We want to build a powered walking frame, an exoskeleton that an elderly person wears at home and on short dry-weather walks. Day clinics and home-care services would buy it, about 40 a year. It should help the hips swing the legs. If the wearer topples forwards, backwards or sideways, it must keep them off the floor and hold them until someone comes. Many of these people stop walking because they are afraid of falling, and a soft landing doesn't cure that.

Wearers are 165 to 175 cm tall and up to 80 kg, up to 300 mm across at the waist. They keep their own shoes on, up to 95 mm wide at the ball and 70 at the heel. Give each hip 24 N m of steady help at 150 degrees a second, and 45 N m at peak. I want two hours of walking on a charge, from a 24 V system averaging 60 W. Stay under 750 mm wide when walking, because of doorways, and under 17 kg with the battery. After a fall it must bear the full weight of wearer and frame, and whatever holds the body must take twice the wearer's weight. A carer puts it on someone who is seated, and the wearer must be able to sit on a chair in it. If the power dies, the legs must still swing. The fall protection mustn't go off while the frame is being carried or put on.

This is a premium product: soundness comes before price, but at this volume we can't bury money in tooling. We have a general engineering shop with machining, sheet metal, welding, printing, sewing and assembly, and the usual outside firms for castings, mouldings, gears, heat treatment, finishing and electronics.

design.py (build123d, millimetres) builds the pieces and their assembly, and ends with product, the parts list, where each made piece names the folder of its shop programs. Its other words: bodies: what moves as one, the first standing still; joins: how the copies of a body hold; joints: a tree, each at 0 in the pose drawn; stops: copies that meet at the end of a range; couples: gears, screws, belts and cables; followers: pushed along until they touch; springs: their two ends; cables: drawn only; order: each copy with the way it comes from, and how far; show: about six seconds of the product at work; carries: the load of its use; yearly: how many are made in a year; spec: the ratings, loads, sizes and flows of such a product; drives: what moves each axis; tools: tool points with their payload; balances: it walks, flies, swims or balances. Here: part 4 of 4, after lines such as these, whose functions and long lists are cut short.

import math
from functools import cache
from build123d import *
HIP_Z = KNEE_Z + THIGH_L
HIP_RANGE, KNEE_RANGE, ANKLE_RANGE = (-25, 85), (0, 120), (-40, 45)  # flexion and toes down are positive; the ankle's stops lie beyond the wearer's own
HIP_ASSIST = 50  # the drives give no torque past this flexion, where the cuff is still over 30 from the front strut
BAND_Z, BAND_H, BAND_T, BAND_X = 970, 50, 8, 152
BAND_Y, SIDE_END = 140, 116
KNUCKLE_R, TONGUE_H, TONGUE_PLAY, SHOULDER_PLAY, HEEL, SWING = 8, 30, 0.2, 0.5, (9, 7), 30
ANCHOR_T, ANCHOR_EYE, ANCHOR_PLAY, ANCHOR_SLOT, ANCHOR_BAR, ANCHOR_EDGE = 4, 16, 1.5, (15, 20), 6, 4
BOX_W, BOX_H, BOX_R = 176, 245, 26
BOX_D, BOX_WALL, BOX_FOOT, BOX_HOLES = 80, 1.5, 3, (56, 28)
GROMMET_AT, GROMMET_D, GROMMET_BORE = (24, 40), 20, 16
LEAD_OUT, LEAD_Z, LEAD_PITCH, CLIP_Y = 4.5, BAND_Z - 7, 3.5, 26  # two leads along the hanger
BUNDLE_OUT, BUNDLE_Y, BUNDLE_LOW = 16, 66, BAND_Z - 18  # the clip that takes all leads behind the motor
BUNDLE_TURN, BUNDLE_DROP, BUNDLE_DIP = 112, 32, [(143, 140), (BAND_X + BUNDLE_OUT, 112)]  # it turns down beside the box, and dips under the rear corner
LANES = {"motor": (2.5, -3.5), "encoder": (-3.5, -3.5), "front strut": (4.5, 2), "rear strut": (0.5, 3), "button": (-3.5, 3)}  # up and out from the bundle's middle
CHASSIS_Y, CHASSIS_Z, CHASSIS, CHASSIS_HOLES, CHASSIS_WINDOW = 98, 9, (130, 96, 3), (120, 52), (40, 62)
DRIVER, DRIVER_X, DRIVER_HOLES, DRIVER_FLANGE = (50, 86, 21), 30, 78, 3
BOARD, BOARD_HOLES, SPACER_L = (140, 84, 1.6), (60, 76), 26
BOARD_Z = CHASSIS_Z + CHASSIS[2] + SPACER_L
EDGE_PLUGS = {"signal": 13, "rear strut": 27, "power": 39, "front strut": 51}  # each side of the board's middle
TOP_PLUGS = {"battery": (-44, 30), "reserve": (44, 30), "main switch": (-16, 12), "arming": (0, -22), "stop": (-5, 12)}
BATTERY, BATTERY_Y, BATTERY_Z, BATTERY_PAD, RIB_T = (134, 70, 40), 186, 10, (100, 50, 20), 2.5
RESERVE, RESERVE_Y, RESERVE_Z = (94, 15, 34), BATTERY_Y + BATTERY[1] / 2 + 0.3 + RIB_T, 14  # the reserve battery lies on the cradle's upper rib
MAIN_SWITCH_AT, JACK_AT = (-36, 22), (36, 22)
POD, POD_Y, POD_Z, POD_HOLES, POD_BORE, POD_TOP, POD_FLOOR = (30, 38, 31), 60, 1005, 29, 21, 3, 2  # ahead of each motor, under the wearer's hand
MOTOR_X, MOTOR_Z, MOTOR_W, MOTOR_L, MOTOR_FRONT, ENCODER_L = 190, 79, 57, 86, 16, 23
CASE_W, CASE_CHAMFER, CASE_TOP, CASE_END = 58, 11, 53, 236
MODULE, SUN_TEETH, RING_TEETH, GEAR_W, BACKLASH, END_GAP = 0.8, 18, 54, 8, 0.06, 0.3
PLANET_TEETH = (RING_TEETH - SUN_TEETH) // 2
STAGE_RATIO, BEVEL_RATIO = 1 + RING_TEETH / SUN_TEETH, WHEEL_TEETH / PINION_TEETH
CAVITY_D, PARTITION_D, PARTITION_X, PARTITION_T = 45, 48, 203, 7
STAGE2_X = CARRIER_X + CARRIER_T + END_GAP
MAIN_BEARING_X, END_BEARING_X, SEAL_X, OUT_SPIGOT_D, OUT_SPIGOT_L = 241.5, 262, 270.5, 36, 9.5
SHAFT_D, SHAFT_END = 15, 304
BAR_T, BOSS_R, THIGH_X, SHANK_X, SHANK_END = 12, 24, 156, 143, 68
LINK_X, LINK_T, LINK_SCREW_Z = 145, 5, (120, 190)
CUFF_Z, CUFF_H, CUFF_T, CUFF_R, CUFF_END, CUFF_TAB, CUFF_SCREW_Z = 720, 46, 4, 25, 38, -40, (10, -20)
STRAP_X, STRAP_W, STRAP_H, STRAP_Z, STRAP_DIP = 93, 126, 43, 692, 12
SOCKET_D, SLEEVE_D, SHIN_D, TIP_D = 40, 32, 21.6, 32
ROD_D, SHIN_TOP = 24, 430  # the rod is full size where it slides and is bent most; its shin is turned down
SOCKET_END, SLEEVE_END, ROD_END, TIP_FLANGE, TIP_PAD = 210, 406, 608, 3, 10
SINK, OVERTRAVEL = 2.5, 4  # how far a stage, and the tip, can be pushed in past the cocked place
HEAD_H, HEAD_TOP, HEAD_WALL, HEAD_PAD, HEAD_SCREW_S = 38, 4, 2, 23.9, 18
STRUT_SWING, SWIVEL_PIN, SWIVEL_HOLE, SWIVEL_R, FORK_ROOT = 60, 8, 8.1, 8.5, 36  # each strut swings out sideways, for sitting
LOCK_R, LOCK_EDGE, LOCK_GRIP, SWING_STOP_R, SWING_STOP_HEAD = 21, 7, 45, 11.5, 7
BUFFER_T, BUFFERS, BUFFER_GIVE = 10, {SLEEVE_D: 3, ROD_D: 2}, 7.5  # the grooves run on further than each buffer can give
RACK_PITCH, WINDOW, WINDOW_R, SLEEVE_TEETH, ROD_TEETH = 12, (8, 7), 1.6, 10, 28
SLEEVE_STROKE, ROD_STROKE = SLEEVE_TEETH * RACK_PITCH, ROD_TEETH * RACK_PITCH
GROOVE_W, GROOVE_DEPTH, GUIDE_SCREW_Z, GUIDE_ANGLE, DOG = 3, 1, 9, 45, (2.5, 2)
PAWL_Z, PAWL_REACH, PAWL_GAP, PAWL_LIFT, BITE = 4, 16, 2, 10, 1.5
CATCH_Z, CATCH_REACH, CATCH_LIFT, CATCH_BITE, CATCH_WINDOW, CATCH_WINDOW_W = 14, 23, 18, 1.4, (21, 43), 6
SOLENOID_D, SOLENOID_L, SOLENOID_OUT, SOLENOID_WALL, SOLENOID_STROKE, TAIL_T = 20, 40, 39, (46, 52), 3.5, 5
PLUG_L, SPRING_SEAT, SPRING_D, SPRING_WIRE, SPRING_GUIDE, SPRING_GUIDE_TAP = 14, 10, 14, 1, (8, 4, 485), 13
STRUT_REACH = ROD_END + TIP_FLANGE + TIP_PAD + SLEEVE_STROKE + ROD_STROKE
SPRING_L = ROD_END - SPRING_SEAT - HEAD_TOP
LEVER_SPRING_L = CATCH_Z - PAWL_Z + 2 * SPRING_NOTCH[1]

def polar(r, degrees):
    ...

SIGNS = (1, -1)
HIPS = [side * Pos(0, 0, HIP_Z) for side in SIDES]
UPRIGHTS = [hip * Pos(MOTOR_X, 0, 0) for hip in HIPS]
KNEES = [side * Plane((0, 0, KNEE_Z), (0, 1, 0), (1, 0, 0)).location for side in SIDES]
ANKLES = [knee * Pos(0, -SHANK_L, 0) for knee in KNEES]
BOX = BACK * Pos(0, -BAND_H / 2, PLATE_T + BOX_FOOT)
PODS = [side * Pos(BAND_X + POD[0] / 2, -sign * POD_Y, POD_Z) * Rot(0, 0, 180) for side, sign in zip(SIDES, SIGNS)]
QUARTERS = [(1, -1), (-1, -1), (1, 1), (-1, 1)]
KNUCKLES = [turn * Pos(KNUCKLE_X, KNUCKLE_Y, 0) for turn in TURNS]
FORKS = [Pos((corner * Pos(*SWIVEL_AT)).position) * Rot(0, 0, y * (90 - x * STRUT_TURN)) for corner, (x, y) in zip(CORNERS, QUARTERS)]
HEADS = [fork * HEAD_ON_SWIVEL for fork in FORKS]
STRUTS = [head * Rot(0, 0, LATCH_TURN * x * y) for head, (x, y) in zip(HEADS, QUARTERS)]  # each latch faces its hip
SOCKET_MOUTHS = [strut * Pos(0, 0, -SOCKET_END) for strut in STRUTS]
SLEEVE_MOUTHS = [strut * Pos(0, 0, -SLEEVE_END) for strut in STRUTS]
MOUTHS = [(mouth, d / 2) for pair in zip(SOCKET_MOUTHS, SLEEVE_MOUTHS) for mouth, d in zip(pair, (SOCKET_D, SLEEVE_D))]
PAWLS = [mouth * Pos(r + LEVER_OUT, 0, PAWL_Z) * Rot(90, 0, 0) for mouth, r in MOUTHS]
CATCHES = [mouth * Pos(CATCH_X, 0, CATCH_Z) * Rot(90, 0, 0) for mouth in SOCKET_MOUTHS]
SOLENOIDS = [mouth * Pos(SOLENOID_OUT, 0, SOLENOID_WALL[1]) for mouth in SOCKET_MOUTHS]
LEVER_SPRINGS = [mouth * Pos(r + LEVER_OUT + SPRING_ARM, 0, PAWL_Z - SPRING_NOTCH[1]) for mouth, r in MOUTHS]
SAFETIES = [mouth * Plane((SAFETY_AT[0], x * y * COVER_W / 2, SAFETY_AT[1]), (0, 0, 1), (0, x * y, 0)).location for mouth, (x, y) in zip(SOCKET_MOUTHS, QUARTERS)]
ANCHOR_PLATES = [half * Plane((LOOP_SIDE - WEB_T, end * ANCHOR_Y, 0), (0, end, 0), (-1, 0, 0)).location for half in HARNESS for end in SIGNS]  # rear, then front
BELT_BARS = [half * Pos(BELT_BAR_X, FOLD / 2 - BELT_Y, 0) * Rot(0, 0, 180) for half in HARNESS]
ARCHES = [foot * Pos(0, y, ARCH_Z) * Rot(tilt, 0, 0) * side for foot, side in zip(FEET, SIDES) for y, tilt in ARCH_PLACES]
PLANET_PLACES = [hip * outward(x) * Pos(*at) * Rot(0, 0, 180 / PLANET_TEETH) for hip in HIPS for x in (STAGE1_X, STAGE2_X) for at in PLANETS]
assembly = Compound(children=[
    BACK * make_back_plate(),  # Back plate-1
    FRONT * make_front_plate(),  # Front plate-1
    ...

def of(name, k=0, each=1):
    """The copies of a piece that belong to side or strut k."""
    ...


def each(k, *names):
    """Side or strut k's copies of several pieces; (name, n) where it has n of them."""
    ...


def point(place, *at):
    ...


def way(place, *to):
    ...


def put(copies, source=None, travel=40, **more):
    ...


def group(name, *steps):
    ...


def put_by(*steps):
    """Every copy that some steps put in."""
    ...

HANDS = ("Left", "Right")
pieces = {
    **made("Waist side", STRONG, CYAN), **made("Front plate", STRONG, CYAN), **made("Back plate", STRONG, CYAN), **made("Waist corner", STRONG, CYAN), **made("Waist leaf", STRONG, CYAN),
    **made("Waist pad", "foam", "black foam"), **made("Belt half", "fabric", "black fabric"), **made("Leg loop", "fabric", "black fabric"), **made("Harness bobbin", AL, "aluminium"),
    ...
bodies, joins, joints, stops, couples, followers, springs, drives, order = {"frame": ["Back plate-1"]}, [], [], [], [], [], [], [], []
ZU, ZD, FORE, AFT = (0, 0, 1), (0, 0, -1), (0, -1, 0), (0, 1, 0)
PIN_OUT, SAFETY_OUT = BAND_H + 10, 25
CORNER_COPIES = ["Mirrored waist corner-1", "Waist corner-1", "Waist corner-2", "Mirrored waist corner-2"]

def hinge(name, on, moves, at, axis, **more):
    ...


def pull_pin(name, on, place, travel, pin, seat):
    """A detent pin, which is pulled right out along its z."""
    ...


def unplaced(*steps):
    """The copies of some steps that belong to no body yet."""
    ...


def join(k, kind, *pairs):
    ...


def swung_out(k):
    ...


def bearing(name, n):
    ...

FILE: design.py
def hip_drive(k):
    """Motor, bevel pair and planetary stages of one hip: 2 x 4 x 4 = 32 to 1."""
    side, sign, n = HANDS[k].lower(), SIGNS[k], k + 1
    out, inward, swing, centre = (sign, 0, 0), (-sign, 0, 0), (-1, 0, 0), point(HIPS[k], STAGE2_X, 0, 0)
    planets, bushes = of("Planet", k, 6), of("Planet bush", k, 6)
    pins = of("First planet pin", k, 3) + of("Second planet pin", k, 3)
    bodies[f"{side} rotor"] = each(k, "Motor rotor", "Input shaft", "Motor set screw", ("Input bearing inner ring", 2), "Pinion shim", "Bevel pinion", "Pinion pin")
    bodies[f"{side} sun shaft"] = each(k, "Sun shaft", "Bevel wheel", "Wheel pin", "Wheel shim", "Back bearing inner ring", "Sun bearing inner ring")
    bodies[f"{side} carrier"] = each(k, "Carrier", "Second sun") + pins[:3]
    hinge(f"{side} carrier", f"{side} side", f"{side} carrier", centre, swing)
    hinge(f"{side} sun shaft", f"{side} side", f"{side} sun shaft", point(HIPS[k], PARTITION_X, 0, 0), swing)
    hinge(f"{side} rotor", f"{side} side", f"{side} rotor", point(UPRIGHTS[k], 0, 0, CASE_TOP), (0, 0, -sign))
    for i, (planet, bush, pin) in enumerate(zip(planets, bushes, pins)):
        name, on, drive = f"{side} planet {i + 1}", *((f"{side} carrier",) * 2 if i < 3 else (f"{side} thigh", f"{side} hip"))
        bodies[name] = [planet, bush]
        hinge(name, on, name, point(PLANET_PLACES[6 * k + i], 0, 0, GEAR_W / 2), swing)
        couples.append({"follows": name, "drive": drive, "ratio": -RING_TEETH / PLANET_TEETH, "between": [planet, f"Ring gear-{n}"], "planet": True})
        joins.extend([[bush, planet, "press"], [pin, f"Carrier-{n}" if i < 3 else f"Output shaft-{n}", "press"]])
    couples.extend([{"follows": f"{side} carrier", "drive": f"{side} hip", "ratio": STAGE_RATIO, "between": [f"Second sun-{n}", planets[3]], "planet": True},
                    {"follows": f"{side} sun shaft", "drive": f"{side} carrier", "ratio": STAGE_RATIO, "between": [f"Sun shaft-{n}", planets[0]], "planet": True},
                    {"follows": f"{side} rotor", "drive": f"{side} sun shaft", "ratio": BEVEL_RATIO, "between": each(k, "Bevel pinion", "Bevel wheel")}])
    # At 150 degrees a second the motor runs at 800 rpm and gives 0.85 N m from 4.6 A; its driver limits it to 1.6 N m. The gears pass 88%, and turn backward freely.
    drives.append({"joint": f"{side} hip", "by": each(k, "Motor stator", "Motor rotor"), "rated": 24, "peak": 45, "speed": 150, "brake": False})
    join(k, "press", ("Pinion pin", "Input shaft"), ("Wheel pin", "Sun shaft"), ("Partition", "Gear housing"), ("Pilot bush", "Output shaft"),
         ("Back bearing inner ring", "Sun shaft"), ("Sun bearing inner ring", "Sun shaft"), ("Main bearing inner ring", "Output shaft"), ("End bearing inner ring", "Output shaft"),
         ("Back bearing outer ring", "Gear housing"), ("Sun bearing outer ring", "Partition"), ("Main bearing outer ring", "Output housing"), ("End bearing outer ring", "Output housing"),
         ("Shaft seal", "Output housing"), ("Hip stop pin", "Hip bracket"))
    join(k, "snap", ("Input circlip", "Motor flange"), ("Housing circlip", "Output housing"), ("Shaft circlip", "Output shaft"))
    join(k, "clamp", ("Hip crank", "Output shaft"))
    join(k, "glue", ("Second sun", "Carrier"))
    joins.extend([inner, f"Input shaft-{n}", "press"] for inner in of("Input bearing inner ring", k, 2))  # the outer rings slide in, between a shoulder and a circlip
    geared = [[group(f"{side} planet {i + 1}", put(planet), put(bush, out, 12)), put(f"@{side} planet {i + 1}", inward, 12)] for i, (planet, bush) in enumerate(zip(planets, bushes))]
    return group(f"{side} drive", put(f"Gear housing-{n}"),
                 group(f"{side} bevel shaft", put(f"Sun shaft-{n}"), put(bearing("Sun", k), inward, 50), put(f"Bevel wheel-{n}", inward, 25), put(f"Wheel pin-{n}", AFT, 20),
                       put(f"Wheel shim-{n}", inward, 10), put(bearing("Back", k), inward, 10)),
                 put(f"@{side} bevel shaft", out, 80), put(f"Partition-{n}", out), put(f"Ring gear-{n}", out),
                 group(f"{side} first stage", put(f"Carrier-{n}"), put(f"Second sun-{n}", out, 10), put(pins[:3], inward, 15), *sum(geared[:3], [])), put(f"@{side} first stage", out),
                 group(f"{side} output", put(f"Output housing-{n}"), put(bearing("Main", k), inward, 15), put(f"Housing circlip-{n}", out, 20),
                       group(f"{side} output shaft", put(f"Output shaft-{n}"), put(pins[3:], inward, 20), put(f"Pilot bush-{n}", inward, 12)), put(f"@{side} output shaft", inward, 70),
                       put(bearing("End", k), out, 45), put(f"Shaft circlip-{n}", out), put(f"Shaft seal-{n}", out), *sum(geared[3:], [])),
                 put(f"@{side} output", out, 25), put(of("Tie screw", k, 4), out, 45),
                 # Both input bearings are pressed on by their inner rings, with the shaft's hub on an anvil: the upper one to its shoulder, before the shaft goes into the flange;
                 # the lower one with the anvil in the motor's pilot, until the press sleeve lands on the shaft's step
                 group(f"{side} input", put(f"Motor flange-{n}"),
                       group(f"{side} input shaft", put(f"Input shaft-{n}"), put(bearing("Input", 2 * k + 1), ZD, 45)), put(f"@{side} input shaft", ZD, 50),
                       put(f"Bearing spacer-{n}", ZD), put(bearing("Input", 2 * k), ZD, 30),
                       put(f"Input circlip-{n}", ZD, 25), put(f"Pinion shim-{n}", ZD, 25), put(f"Bevel pinion-{n}", ZD, 25), put(f"Pinion pin-{n}", AFT, 20)),
                 put(f"@{side} input", ZU, 45), put(of("Flange screw", k, 4), ZU), put(each(k, "Motor stator", "Motor rotor"), ZU, 25), put(of("Motor screw", k, 4), ZU, 120),
                 put(f"Motor set screw-{n}", out, 30), put(f"Key-{n}", ZD, 10))


def leg(k):
    hand, side, sign, n = HANDS[k], HANDS[k].lower(), SIGNS[k], k + 1
    out, inward = (sign, 0, 0), (-sign, 0, 0)
    shank, cuff, strap, plate = (f"{hand} {name}-1" for name in ("shank bar", "cuff", "thigh strap", "foot plate"))
    thrust, washer, locked, rivets = of("Thrust washer", k, 2), of("Pivot washer", k, 2), of("Pivot nut", k, 2), of("Strap rivet", k, 6)
    arches, tapes, clamps = each(k, "Instep strap", "Toe strap", "Heel strap"), of("Foot strap tape", k, 3), of("Strap clamp", k, 3)
    bodies[f"{side} thigh"] = [cuff, strap, washer[0], locked[0]] + each(
        k, "Output shaft", ("Second planet pin", 3), "Pilot bush", "Main bearing inner ring", "End bearing inner ring", "Shaft circlip", "Key", "Hip crank", "Pinch screw", "Pinch nut",
        "Thigh bar", "Upper thigh screw", "Lower thigh screw", ("Cuff screw, thread lock", 2), ("Strap washer", 2), ("Strap screw, thread lock", 2), "Cuff pad", "Strap tape", "Knee pin")
    bodies[f"{side} shank"] = [shank, *thrust] + each(k, "Knee bush", "Knee stop pin", "Ankle link", ("Link screw", 2), ("Link nut", 2), "Ankle bush")
    bodies[f"{side} foot"] = [plate, washer[1], locked[1], *arches, *tapes, *clamps, *rivets] + each(k, "Ankle pin", "Tread", "Insole")
    hinge(f"{side} hip", f"{side} side", f"{side} thigh", point(HIPS[k], END_BEARING_X, 0, 0), (-1, 0, 0), range=list(HIP_RANGE), after=swung_out(k), lifted=True)
    hinge(f"{side} knee", f"{side} thigh", f"{side} shank", point(KNEES[k], 0, 0, THIGH_X), (1, 0, 0), range=list(KNEE_RANGE), holds_by="hand", lifted=True)
    hinge(f"{side} ankle", f"{side} shank", f"{side} foot", point(ANKLES[k], 0, 0, LINK_X), (1, 0, 0), range=list(ANKLE_RANGE), holds_by="hand", lifted=True)
    stops.extend({"joint": f"{side} knee", "at": at, "between": each(k, "Knee stop pin", "Thigh bar")} for at in KNEE_RANGE)
    stops.extend({"joint": f"{side} ankle", "at": at, "between": [f"Ankle link-{n}", plate]} for at in ANKLE_RANGE)
    join(k, "press", ("Ankle bush", "Ankle link"))
    joins.extend([[f"Knee bush-{n}", shank, "press"], [f"Knee stop pin-{n}", shank, "press"], [f"Tread-{n}", plate, "glue"], [f"Insole-{n}", plate, "glue"],
                  [strap, f"Cuff pad-{n}", "sew"], [f"Strap tape-{n}", strap, "sew"], [f"Cuff pad-{n}", cuff, "glue"]])
    joins.extend([rivet, clamps[i // 2], "stake"] for i, rivet in enumerate(rivets))
    joins.extend([tape, arch, "sew"] for tape, arch in zip(tapes, arches))
    return group(f"{side} leg", put(f"Thigh bar-{n}"),
                 group(f"{side} lower leg", put(shank), put(f"Knee bush-{n}", out, 15), put(f"Knee stop pin-{n}", out, 20),
                       group(f"{side} link", put(f"Ankle link-{n}"), put(f"Ankle bush-{n}", inward, 10)), put(f"@{side} link", inward, 15),
                       put(of("Link screw", k, 2), inward, 25), put(of("Link nut", k, 2), out, 15),
                       group(f"{side} shoe", put(plate), put(f"Tread-{n}", ZD, 10), put(f"Insole-{n}", ZU, 70), *[put(arch, in_place="threaded") for arch in arches],
                             *[put(tape, way(place, 0, sign, 0), 30) for tape, place in zip(tapes, ARCHES[3 * k:])], put(clamps, out, 10), put(rivets, out, 15)), put(f"@{side} shoe", inward, 15),
                       put(thrust[1], out, 10), put(f"Ankle pin-{n}", out), put(washer[1], inward, 20), put(locked[1], inward, 20)),
                 put(f"@{side} lower leg", inward, 15), put(thrust[0], inward, 10), put(f"Knee pin-{n}", inward, 50), put(washer[0], out, 20), put(locked[0], out, 20),
                 group(f"{side} cuff", put(cuff), put(f"Cuff pad-{n}", AFT, 20), put(strap, AFT, 20), put(f"Strap tape-{n}", ZU, 50)), put(f"@{side} cuff", FORE, 100), put(of("Cuff screw, thread lock", k, 2), out, 25),
                 put(of("Strap washer", k, 2), inward, 10), put(of("Strap screw, thread lock", k, 2), inward, 15))


def strut(k):
    """The spring drives the rod out, the rod drags the sleeve after it, and each pawl drops into the last window that passes."""
    tag, n, place, side, socket = f"strut {k + 1}", k + 1, STRUTS[k], f"{HANDS[k % 2].lower()} side", f"strut {k + 1} socket"
    up, down, back, across = way(place, 0, 0, 1), way(place, 0, 0, -1), way(place, 1, 0, 0), way(place, 0, 1, 0)
    cheek, lug = way(place, *polar(1, GUIDE_ANGLE), 0), way(HEADS[k], 0, 1, 0)
    pawls, pins, coils, guides, screws = (of(name, k, 2) for name in ("Pawl", "Pawl pin", "Lever spring", "Guide screw, thread lock", "Head screw"))
    buffers = {stage: of(f"{stage.title()} buffer", k, BUFFERS[d]) for stage, d in (("sleeve", SLEEVE_D), ("rod", ROD_D))}
    bodies[f"{tag} sleeve"] = [pins[1], guides[1], coils[1], *buffers["sleeve"]] + each(k, "Strut sleeve", "Sleeve guide ring", "Sleeve bush", "Sleeve collar")
    bodies[f"{tag} rod"] = buffers["rod"] + each(k, "Strut rod", "Rod guide ring", "Strut foot", "Foot pin", "Strut tip")
    bodies[f"{tag} catch"], bodies[f"{tag} plunger"] = of("Catch", k), of("Solenoid plunger", k)
    # To sit, the wearer pulls the lock pin, swings the strut out beside the hip, and pins it there
    pull_pin(f"{tag} lock", side, FORKS[k] * Pos(LOCK_R, 0, 0), PIN_OUT, f"Lock pin-{n}", CORNER_COPIES[k])
    hinge(f"{tag} swing", side, socket, point(FORKS[k], 0, 0, 0), (0, 0, -math.prod(QUARTERS[k])), range=[0, STRUT_SWING], after={f"{tag} lock": PIN_OUT}, holds_by=each(k, "Lock pin", "Strut head"))
    stops.extend({"joint": f"{tag} swing", "at": at, "between": [f"Swing stop screw, thread lock-{n}", CORNER_COPIES[k]]} for at in (0, STRUT_SWING))
    pull_pin(f"{tag} safety", socket, SAFETIES[k], SAFETY_OUT, *each(k, "Safety pin", "Latch cover"))
    unsafe = {f"{tag} safety": SAFETY_OUT}
    joints.append({"name": f"{tag} release", "type": "slide", "on": socket, "moves": f"{tag} plunger", "at": point(SOLENOIDS[k], 0, 0, 0), "axis": down, "range": [0, SOLENOID_STROKE], "after": unsafe})
    drives.append({"joint": f"{tag} release", "by": each(k, "Solenoid coil", "Solenoid plunger"), "rated": 26, "peak": 26, "speed": 200})  # a pulse rating
    hinge(f"{tag} catch", socket, f"{tag} catch", point(CATCHES[k], 0, 0, 0), across, range=[0, CATCH_LIFT])
    followers.append({"joint": f"{tag} catch", "between": each(k, "Catch", "Solenoid plunger"), "toward": -1})
    for i, (stage, on, stroke, bush) in enumerate((("sleeve", socket, SLEEVE_STROKE, "Socket bush"), ("rod", f"{tag} sleeve", ROD_STROKE, "Sleeve bush"))):
        name, lever, tube = f"{tag} {stage}", f"{tag} {stage} pawl", f"Strut {stage}-{n}"
        bodies[lever] = [pawls[i]]
        joints.append({"name": name, "type": "slide", "on": on, "moves": name, "at": point(MOUTHS[2 * k + i][0], 0, 0, 0), "axis": down, "range": [-SINK, stroke],
                       "after": {**unsafe, f"{tag} release": SOLENOID_STROKE}, "holds_by": [f"Catch-{n}", tube]})
        stops.append({"joint": name, "at": stroke, "between": [buffers[stage][0], f"{bush}-{n}"]})
        joins.extend([copy, tube, "glue"] for copy in buffers[stage])
        hinge(lever, on, lever, point(PAWLS[2 * k + i], 0, 0, 0), [-v for v in across], range=[0, PAWL_LIFT])
        followers.append({"joint": lever, "between": [pawls[i], tube], "toward": -1})
        springs.append({"copy": coils[i], "from": [lever, point(LEVER_SPRINGS[2 * k + i], 0, 0, 0)], "to": [on if i else f"{tag} catch", point(LEVER_SPRINGS[2 * k + i], 0, 0, LEVER_SPRING_L)]})
    springs.append({"copy": f"Strut spring-{n}", "from": [f"{tag} rod", point(place, 0, 0, -HEAD_TOP - SPRING_L)], "to": [socket, point(place, 0, 0, -HEAD_TOP)]})
    join(k, "glue", ("Strut head", "Strut socket"), ("Latch collar", "Strut socket"), ("Sleeve collar", "Strut sleeve"), ("Strut tip", "Strut foot"))
    join(k, "snap", ("Swivel clip", "Swivel pin"), ("Sleeve guide ring", "Strut sleeve"), ("Rod guide ring", "Strut rod"))
    join(k, "press", ("Catch pin", "Latch collar"), ("Foot pin", "Strut foot"))
    joins.extend([[pins[0], f"Latch collar-{n}", "press"], [pins[1], f"Sleeve collar-{n}", "press"]])
    built = group(tag, put(f"Strut rod-{n}"), put(f"Strut foot-{n}", down, 25), put(f"Foot pin-{n}", across, 25), put(f"Strut tip-{n}", down, 10),
                  put(f"Sleeve collar-{n}", up, SLEEVE_END), put(f"Sleeve bush-{n}", up, SLEEVE_END), *[put(copy, up, 35) for copy in buffers["rod"]], put(f"Rod guide ring-{n}", up, 20),
                  put(f"Strut sleeve-{n}", up, SLEEVE_END), put(guides[1], cheek, 12), put(coils[1], down, 20), put(pawls[1], back, 25), put(pins[1], across, 20),
                  put(f"Latch collar-{n}", up, SOCKET_END), put(f"Socket bush-{n}", up, SOCKET_END), *[put(copy, up, 35) for copy in buffers["sleeve"]], put(f"Sleeve guide ring-{n}", up, 20),
                  put(f"Strut socket-{n}", up, SOCKET_END), put(guides[0], cheek, 12), put(f"Catch-{n}", back), put(f"Catch pin-{n}", across, 20),
                  put(coils[0], down, 20), put(pawls[0], back, 25), put(pins[0], across, 20),
                  put(f"Latch cover-{n}", back), put(each(k, "Solenoid coil", "Solenoid plunger"), up), put(f"Safety pin-{n}", way(SAFETIES[k], 0, 0, 1), SAFETY_OUT),
                  put(f"Strut spring-{n}", up, ROD_END), group(f"{tag} head", put(f"Strut head-{n}"), put(f"Spring guide-{n}", down, 30), put(f"Spring guide screw-{n}", up, 20)),
                  put(f"@{tag} head", up, SPRING_GUIDE[2] + 10), put(screws[0], lug, 10), put(screws[1], [-v for v in lug], 10))
    bodies[socket] = unplaced(built) + of("Swing stop screw, thread lock", k)
    outward = way(FORKS[k], 1, 0, 0)
    return [built, put(f"@{tag}", outward), put(f"Swivel pin-{n}", ZU, PIN_OUT), put(f"Swivel clip-{n}", outward, 12), put(f"Swing stop screw, thread lock-{n}", ZU, 20), put(f"Lock pin-{n}", ZU, PIN_OUT)]


def waist_hinge(name, on, q, n, sign, after):
    """Quarter q's knuckle, with pin n. No knuckle can close past the drawn place, so the ring is rigid once the hand pin is in."""
    hinge(name, on, name, point(KNUCKLES[q], 0, 0, 0), (0, 0, sign), range=[0, SWING], after=after, holds_by=["Hand pin-1", "Waist leaf-2"], lifted=True)
    stops.extend({"joint": name, "at": at, "between": [f"Waist leaf-{q + 1}", CORNER_COPIES[q]]} for at in (0, SWING))
    joins.append([f"Hinge clip-{n}", f"Hinge pin-{n}", "snap"])
    return [put(f"Hinge pin-{n}", ZU, 60), put(f"Hinge clip-{n}", (-1, 0, 0), 12)]


def half(k):
    """One side of the band, with its drive, leg, struts and button."""
    side, sign, n = HANDS[k].lower(), SIGNS[k], k + 1
    out, inward, inserts = (sign, 0, 0), (-sign, 0, 0), of("Small insert", 4 + k, 2)
    joins.extend([*[[copy, f"Button pod-{n}", "press"] for copy in inserts], *[[copy, f"Waist side-{n}", "glue"] for copy in each(k, ("Cable clip", 2), "Bundle clip")]])
    return group(f"{side} half", put(f"Waist side-{n}"), *[step for q in (k, k + 2) for step in (put(CORNER_COPIES[q], out), put(of("Corner screw", q, 4), inward, 15))],
                 put(f"Hip bracket-{n}", out), put(of("Hanger screw", k, 4), inward, 20), put(f"Hip stop pin-{n}", out, 15), put(each(k, ("Cable clip", 2), "Bundle clip"), out, 10),
                 group(f"{side} pod", put(f"Button pod-{n}"), put(inserts, inward, 10), put(("Arming button-1", "Emergency stop button-1")[k], ZU, 30), put(f"Button nut-{n}", path=[[0, 0, -23], [-sign * POD[0], 0, 0]])),
                 put(f"@{side} pod", out), put(of("Pod screw", k, 2), inward, 15),
                 hip_drive(k), put(f"@{side} drive", ZU, 100), put(of("Mount screw", k, 6), out, 20), put(f"Hip crank-{n}", out, 35), put(f"Pinch screw-{n}", FORE), put(f"Pinch nut-{n}", AFT, 20),
                 leg(k), put(f"@{side} leg", inward, 10), put(f"Upper thigh screw-{n}", inward, 30), put(f"Lower thigh screw-{n}", out, 25), *strut(k), *strut(k + 2))

def harness(k):
    """A belt half, clamped under two bobbins; on these swivel the two ends of a leg loop."""
    side, inward, n = HANDS[k].lower(), (-SIGNS[k], 0, 0), k + 1
    belt, belt_end = f"Belt half-{n}", ("Buckle socket-3", "Buckle tongue-3")[k]
    joins.append([belt_end, belt, "sew"])
    steps = [group(f"{side} belt", put(belt_end), put(belt, in_place="threaded")), put(f"@{side} belt", ZU, 260), put(of("Belt washer", k, 2), inward, 10)]
    for i, (end, web, buckle) in enumerate((("loop", f"Leg loop-{n}", f"Buckle tongue-{n}"), ("riser", f"Loop riser-{n}", f"Buckle socket-{n}"))):
        name, plate = f"{side} {end}", of("Anchor plate", k, 2)[i]
        bodies[name] = [plate, web, buckle]
        hinge(name, f"{side} side", name, point(ANCHOR_PLATES[2 * k + i], 0, 0, ANCHOR_T / 2), (1, 0, 0), slack=True)
        joins.append([buckle, web, "sew"])
        steps += [group(name, put(plate), put(buckle, inward), put(web, in_place="threaded")), put(f"@{name}", ZU, 260)]
    return steps + [put(of("Harness bobbin", k, 2), inward, 15), put(of("Harness screw, thread lock", k, 2), inward, 25)]


# The frame is put on a seated wearer: swing the struts out, pull the hand pin, spread the left side and then the right, and swing the front plate forward, which leaves a way 360 wide
pull_pin("hand pin", "right side", KNUCKLES[1], PIN_OUT, "Hand pin-1", CORNER_COPIES[1])
gate = group("gate", put("Front plate-1"), put(of("Waist leaf", 0, 2), AFT, 20), put(of("Plate screw, thread lock", 0, 4), FORE, 15))
halves, harnesses = [half(k) for k in range(2)], [harness(k) for k in range(2)]
unlocked = {"hand pin": PIN_OUT, **swung_out(2)}
spread = {**unlocked, "left side": SWING}
pinned = [waist_hinge(f"{hand.lower()} side", "frame", k + 2, k + 2, SIGNS[k], after) for k, (hand, after) in enumerate(zip(HANDS, (unlocked, {**spread, **swung_out(3)})))]
gate_pin = waist_hinge("gate", "left side", 0, 1, 1, spread)
bodies["gate"] = put_by(gate)
for k, hand in enumerate(HANDS):
    bodies[f"{hand.lower()} side"] = unplaced(halves[k], *harnesses[k], *pinned[k], *([] if k else gate_pin))
box_inserts = of("Small insert", 0, 8)
# The knurled inserts are melted in
joins.extend([*[[copy, "Box shell-1", "press"] for copy in of("Box insert", 0, 4) + box_inserts],
              ["Reserve battery-1", "Box shell-1", "glue"], ["Waist pad-1", "Back plate-1", "glue"], ["Battery pad-1", "Box lid-1", "glue"], ["Main switch-1", "Box lid-1", "snap"],
              *[[copy, "Box shell-1", "snap"] for copy in of("Grommet", 0, 2)], *[[copy, "Box shell-1", "tie"] for copy in of("Cable tie", 0, 2)]])
order += [
    put("Back plate-1"), put(of("Waist leaf", 1, 2), FORE, 20), put(of("Plate screw, thread lock", 1, 4), AFT, 15),
    halves[0], put("@left half", (1, 0, 0), 60), *pinned[0], gate, put("@gate", (-1, 0, 0)), *gate_pin,
    halves[1], put("@right half", (-1, 0, 0), 60), *pinned[1], put("Hand pin-1", ZU, PIN_OUT),
    group("box", put("Box shell-1"), put(of("Box insert", 0, 4), FORE, 12), put(box_inserts, AFT, 60), put("Grommet-1", (1, 0, 0), 10), put("Grommet-2", (-1, 0, 0), 10)),
    put("@box", AFT), put(of("Box screw", 0, 4), FORE, 15), put("Waist pad-1", FORE, 20),
    put("Chassis-1", AFT, 60), put(of("Chassis screw", 0, 4), AFT, 60), put(of("Motor driver", 0, 2), AFT, 60), put(of("Driver screw", 0, 4), AFT, 60),
    put(of("Board spacer", 0, 6), AFT, 60), put("Controller board-1", AFT), put(of("Board screw", 0, 6), AFT), put("Battery-1", AFT, 60), put("Reserve battery-1", AFT, 60),
    *[put(copy, in_place="tied") for copy in of("Cable tie", 0, 2)],
    group("lid", put("Box lid-1"), put("Battery pad-1", FORE, 30), put("Main switch-1", AFT, 25), put("Charging socket-1", AFT, 20), put("Charging socket nut-1", FORE, 30)),
    put("@lid", AFT, 20), put(of("Lid screw", 0, 4), AFT), *harnesses[0], *harnesses[1],
]


def stations(body, d, route):
    """Straight between the corners of a route, and bent round each to 3.3 diameters."""
    route = [Vector(p) for p in route]
    ways = [(b - a).normalized() for a, b in zip(route, route[1:])]
    found = [(route[0], ways[0])]
    for corner, before, after in zip(route[1:], ways, ways[1:]):
        back = 3.3 * d * math.tan(math.radians(before.get_angle(after)) / 2)
        found += [(corner - before * back, before), (corner + after * back, after)]
    return [[body, [round(v, 2) for v in at], [round(v, 4) for v in to]] for at, to in [*found, (route[-1], ways[-1])]]


def lead(d, inside, *onward):
    """A cable in the box, and on along (body, route) pairs. The span between two routes is free, and bows when a side or a strut swings."""
    return {"d": d, "finish": "black rubber", "through": [station for body, route in (("frame", inside), *onward) for station in stations(body, d, route)]}


def alongside(middle, start):
    """The route of a lead that begins at a point and keeps its place in a bundle."""
    middle, found = [Vector(p) for p in middle], [Vector(start)]
    ways = [(b - a).normalized() for a, b in zip(middle, middle[1:])]
    for corner, before, after in zip(middle[1:], ways, ways[1:] + ways[-1:]):
        found.append(found[-1] + before * (corner - found[-1]).dot(before + after) / before.dot(before + after))
    return [tuple(p) for p in found]


def in_box(*route):
    return [point(BOX, *at) for at in route]


def side_leads(k):
    """From the board to a driver, and out through the grommet, under the rear corner, to a motor, two solenoids and a button."""
    sign, edge, plug_z, body = SIGNS[k], CHASSIS_Y - BOARD[1] / 2, BOARD_Z + BOARD[2] + 4, f"{HANDS[k].lower()} side"
    x = {name: -sign * at for name, at in {**EDGE_PLUGS, "motor": DRIVER_X + 19, "encoder": DRIVER_X - 9, "button": 7, "out": BUNDLE_TURN}.items()}
    terminal, terminal_z = CHASSIS_Y - DRIVER[1] / 2, CHASSIS_Z + CHASSIS[2] + 10
    outlet, beside = HIP_Z + MOTOR_Z + MOTOR_L, sign * (BAND_X + LEAD_OUT)

    def lane(name):  # through the grommet, and down
        middle = in_box((x[name], *GROMMET_AT), (x["out"], *GROMMET_AT), (x["out"], GROMMET_AT[0] - BUNDLE_DROP, GROMMET_AT[1]))
        return alongside(middle, *in_box((x[name], *map(sum, zip(GROMMET_AT, LANES[name])))))

    def behind(name):  # under the corner, and up to the clip
        (up, out), clip_x, clip_z = LANES[name], BAND_X + BUNDLE_OUT, BAND_Z + GROMMET_AT[0]
        middle = [(clip_x, BUNDLE_Y, clip_z), (clip_x, BUNDLE_Y + 16, clip_z), *[(*at, BUNDLE_LOW) for at in BUNDLE_DIP[::-1]]]
        return [(sign * px, py, pz) for px, py, pz in alongside(middle, (clip_x + out, BUNDLE_Y, clip_z + up))[::-1]]

    def parting(name):  # with the bundle to beneath the rear strut's fin, and outward from there; the bight lets the strut swing at every width of the band
        start, end = map(Vector, behind(name)[:2])
        turn = (start + end) / 2
        return [start, turn, turn + Vector(sign * BUNDLE_OUT, BUNDLE_OUT, 0)]

    def solenoid(q):
        return f"strut {q + 1} socket", [point(SOLENOIDS[q], 0, 0, SOLENOID_L + rise) for rise in (10, 0)]

    def from_edge(name, y, z, length):
        return in_box((x[name], y, z), (x[name], y - length, z)) + lane(name)

    def turning(name, y, *rest):  # past the clip, and up or down at y
        *route, (px, _, pz) = behind(name)
        return [*route, (px, y, pz), (px, y, rest[0]), *rest[1:]]

    leads = [lead(3, in_box((x[name], edge, plug_z), (x[name], edge - 20, plug_z), (x[name], edge - 20, terminal_z), (x[name], terminal, terminal_z))) for name in ("power", "signal")]
    for d, name, y, z in ((6, "motor", 41, outlet + 15), (4, "encoder", 34.5, outlet + 6)):
        leads.append(lead(d, from_edge(name, terminal, terminal_z, 7), (body, turning(name, y, z, (sign * (MOTOR_X - MOTOR_W / 2 - 3.5), 11, z)))))
    high, low, (plug_x, plug_y) = LEAD_Z + LEAD_PITCH / 2, LEAD_Z - LEAD_PITCH / 2, TOP_PLUGS[("arming", "stop")[k]]
    from_top = in_box((plug_x, CHASSIS_Y + plug_y, plug_z + 3), (plug_x, CHASSIS_Y + plug_y, plug_z + 22), (x["button"], edge - 5, plug_z + 18)) + lane("button")
    pod = point(PODS[k], 0, 0, -24)
    return leads + [
        lead(3, from_edge("front strut", edge, plug_z, 8), (body, turning("front strut", 47, high + 14, (beside, 44, high), (beside, -SIDE_END, high))), solenoid(k)),
        lead(3, from_edge("rear strut", edge, plug_z, 8), (body, parting("rear strut")), solenoid(k + 2)),
        lead(3, from_top, (body, turning("button", 52, low + 12, (beside, 49, low), (beside, -35, low), (*pod[:2], low), pod)))]


def lid_lead(plug, at, z):
    x, y = TOP_PLUGS[plug][0], CHASSIS_Y + TOP_PLUGS[plug][1]
    return lead(2.5, in_box((x, y, BOARD_Z + BOARD[2] + 7), (x, y, z), (*at, z)))


# Supply rails
#   24 V, 10 A walking and 22 A while the struts fire: battery, two 2.5 mm2 leads, XT60 plug J1, fuse F1. It feeds the rails below, and none of it leaves the board.
#   24 V reserve, 12 A for 0.5 s: reserve battery, 0.5 mm2 PTFE pair, XT30 plug J13, 10 A fuse F9. Two priority switches on the board choose between it and the main supply:
#     one ahead of K2, and one between F2 and the main switch, which the reserve reaches through 2 A fuse F10. Each takes the reserve only when its main side has failed,
#     and lets nothing flow back, so the motors cannot drain the reserve. A charger on the board keeps it full from J1.
#   24 V motor, 2 x 4.6 A: contact of relay K1, 7.5 A fuses F3 and F4, plugs J3 and J4, and 1 mm2 pairs to the two drivers. It is charged through 47 ohms before K1 closes.
#     A clamp diode takes what the motors give back when K1 is open. The controller reads this rail, and sounds the buzzer if K1 has stuck.
#   24 V solenoid, 4 x 3 A for 0.5 s: contact of relay K2, which closes only for the release pulse; 5 A fuses F5 to F8. At all other times the leads get only a trickle,
#     through 10 kilohms from the switched control rail. By it the controller reads each fuse and coil at Q1 to Q4, and it arms the struts only if all four are whole.
#   24 V control, 0.5 A: 2 A fuse F2 and the main switch on J2, then a 0.5 A fast fuse for each button, so that a short in one lead leaves the other live. Through the stop button on J11 it feeds the coil of K1 and both drivers' enable inputs, so the button cuts the hips two ways.
#     Through the arming button on J12 it feeds the coil of K2 and the button's lamp. These three leads cannot be swapped: J2 is a 2-way JST XH, J11 a 2-way PH, J12 a 3-way XH.
#   5 V, 0.5 A: converter U1 behind the main switch, for the release logic and the buzzer. 3.3 V, 0.25 A: regulator U2, for the controller, the bus and the balance sensor. Regulator U3 serves the second balance sensor and its processor.
# Loads and inputs
#   Hip motors, 4 A a phase: each its own driver, by a 4 x 0.75 mm2 cable. Absolute encoders: the same driver, by a screened six-core cable.
#   RS-485 and enable: J5, J6. The controller reads each hip's angle, speed and torque, and commands a torque that follows the wearer's own swing.
#   Solenoids, until the racks have passed the catches: Q1 to Q4 on J7 to J10, by 0.34 mm2 PTFE pairs.
#     The controller fires them on the lean and rate that its balance sensor gives: by 5 degrees at 14 a second sideways, by 7 degrees at 20 a second fore and aft,
#     unless the hips' angles show a stoop. The ball switch is the second channel, for a slow slump: 30 degrees for 0.3 s, which a running controller can veto.
#     The third channel is the second balance sensor with its own processor. It fires at the controller's limits once the controller's heartbeat has been missing for 20 ms;
#     the controller also stops that heartbeat if its own sensor falls silent.
#     Any of the three gives one pulse for each press of the arming button. After switching on, the struts are disarmed until that button is pressed anew.
#   The lamp is lit while the struts are armed and the battery is good; the buzzer warns of walking disarmed, of a stopped controller, of running on the reserve, and of a low battery, at which the hips rest and the struts keep the remainder.
#   Charging socket, 29.4 V 2 A
PACK_LEAD, PACK_END, PACK_TOP = (BATTERY_PAD[0] / 2 + 6, BATTERY_Y - 18), BATTERY_Y - BATTERY[1] / 2 + 5, BATTERY_Z + BATTERY[2]
PACK_PLUG = (TOP_PLUGS["battery"][0], CHASSIS_Y + TOP_PLUGS["battery"][1])
RESERVE_PLUG = (TOP_PLUGS["reserve"][0], CHASSIS_Y + TOP_PLUGS["reserve"][1])
RESERVE_LEAD, RESERVE_SIDE = (RESERVE_Y + RESERVE[1] / 2, RESERVE_Z + RESERVE[2] / 2), BATTERY[0] / 2 + 5  # it passes beside the main battery
cables = [
    *side_leads(0), *side_leads(1),
    *[lead(3.5, in_box((x, PACK_END, PACK_TOP), (x, PACK_END, PACK_TOP + 20), (x, PACK_PLUG[1], PACK_TOP + 20), (x, PACK_PLUG[1], BOARD_Z + BOARD[2] + 2)))
      for x in (PACK_PLUG[0] - 3.6, PACK_PLUG[0] + 3.6)],
    lead(2.5, in_box((*PACK_LEAD, PACK_TOP), (*PACK_LEAD, BOX_D - 12), (JACK_AT[0], JACK_AT[1] + 3.2, BOX_D - 12))),
    lid_lead("main switch", (MAIN_SWITCH_AT[0], MAIN_SWITCH_AT[1] + 2.4), BOX_D - 15),
    lead(3, in_box((RESERVE[0] / 2, *RESERVE_LEAD), (RESERVE_SIDE, *RESERVE_LEAD), (RESERVE_SIDE, BATTERY_Y - 36, PACK_TOP + 5),
                   (*RESERVE_PLUG, PACK_TOP + 5), (*RESERVE_PLUG, BOARD_Z + BOARD[2] + 2))),
]


def stride(left, right):
    return {f"{side} {joint}": angle for side, angles in (("left", left), ("right", right)) for joint, angle in zip(("hip", "knee", "ankle"), angles)}


def all_struts(joint, value):
    return {f"strut {k + 1} {joint}": value for k in range(4)}


def tip_loads(k):
    """A tip that grips takes 1000 N along its strut; one that skids, half the wearer and the frame straight up; and 250 N sideways."""
    return [{"newtons": newtons, "way": to} for newtons, to in ((1000, way(STRUTS[k], 0, 0, 1)), (500, list(ZU)), (250, way(HEADS[k], 0, 1, 0)))]


product = {
    "name": "Fall-prevention walking exoskeleton",
    "yearly": 40,
    "pieces": pieces, "bodies": bodies, "joins": joins, "joints": joints, "stops": stops, "couples": couples, "followers": followers, "springs": springs,
    "drives": drives, "cables": cables, "order": order,
    "balances": True,  # it is worn, and its wearer keeps it upright
    "tools": [{"on": f"{hand} cuff-1", "at": [sign * STRAP_X, 0, CUFF_Z], "payload_kg": 10} for hand, sign in zip(HANDS, SIGNS)],  # the share of the leg that a hip lifts
    "carries": [{"on": ["Insole-1", "Insole-2"], "newtons": 800}],
    "show": [
        {"move": all_struts("safety", SAFETY_OUT), "seconds": 0.3},
        {"move": stride((35, 55, 5), (-5, 0, 0)), "seconds": 0.7}, {"move": stride((25, 5, 5), (-20, 15, 15)), "seconds": 0.6},
        {"move": stride((-5, 0, 0), (35, 55, 5)), "seconds": 0.8}, {"move": stride((-20, 15, 15), (25, 5, 5)), "seconds": 0.6},
        {"move": stride((HIP_ASSIST, 85, 10), (0, 0, 0)), "seconds": 0.8}, {"move": stride((0, 0, 0), (0, 0, 0)), "seconds": 0.7},
        {"move": all_struts("release", SOLENOID_STROKE), "seconds": 0.2}, {"move": all_struts("rod", ROD_STROKE), "seconds": 0.6},
        {"move": all_struts("sleeve", SLEEVE_STROKE - RACK_PITCH / 2), "seconds": 0.4},
    ],
    "spec": {
        "grams": 13000,
        "size": [2 * SHAFT_END, None, BAND_Z + BOX_H], "volts": 24, "watts": 60, "run_hours": 2,
        "mates": [[f"Motor flange-{n}", "NEMA 23"] for n in (1, 2)],
        "loads": [*[{"on": copy, "newtons": 400, "way": list(ZD)} for copy in of("Harness bobbin", 0, 4)],  # twice the wearer's weight
                  *[{"on": f"Strut socket-{k + 1}", **load, "at": point(STRUTS[k], 0, 0, -STRUT_REACH)} for k in range(4) for load in tip_loads(k)[1:]],  # with the strut fully out
                  *[{"on": f"Strut tip-{k + 1}", **load} for k in (3, 2, 1, 0) for load in tip_loads(k)],
                  *[{"joint": f"{hand.lower()} hip", "newton_metres": 45} for hand in HANDS]],
    },
}
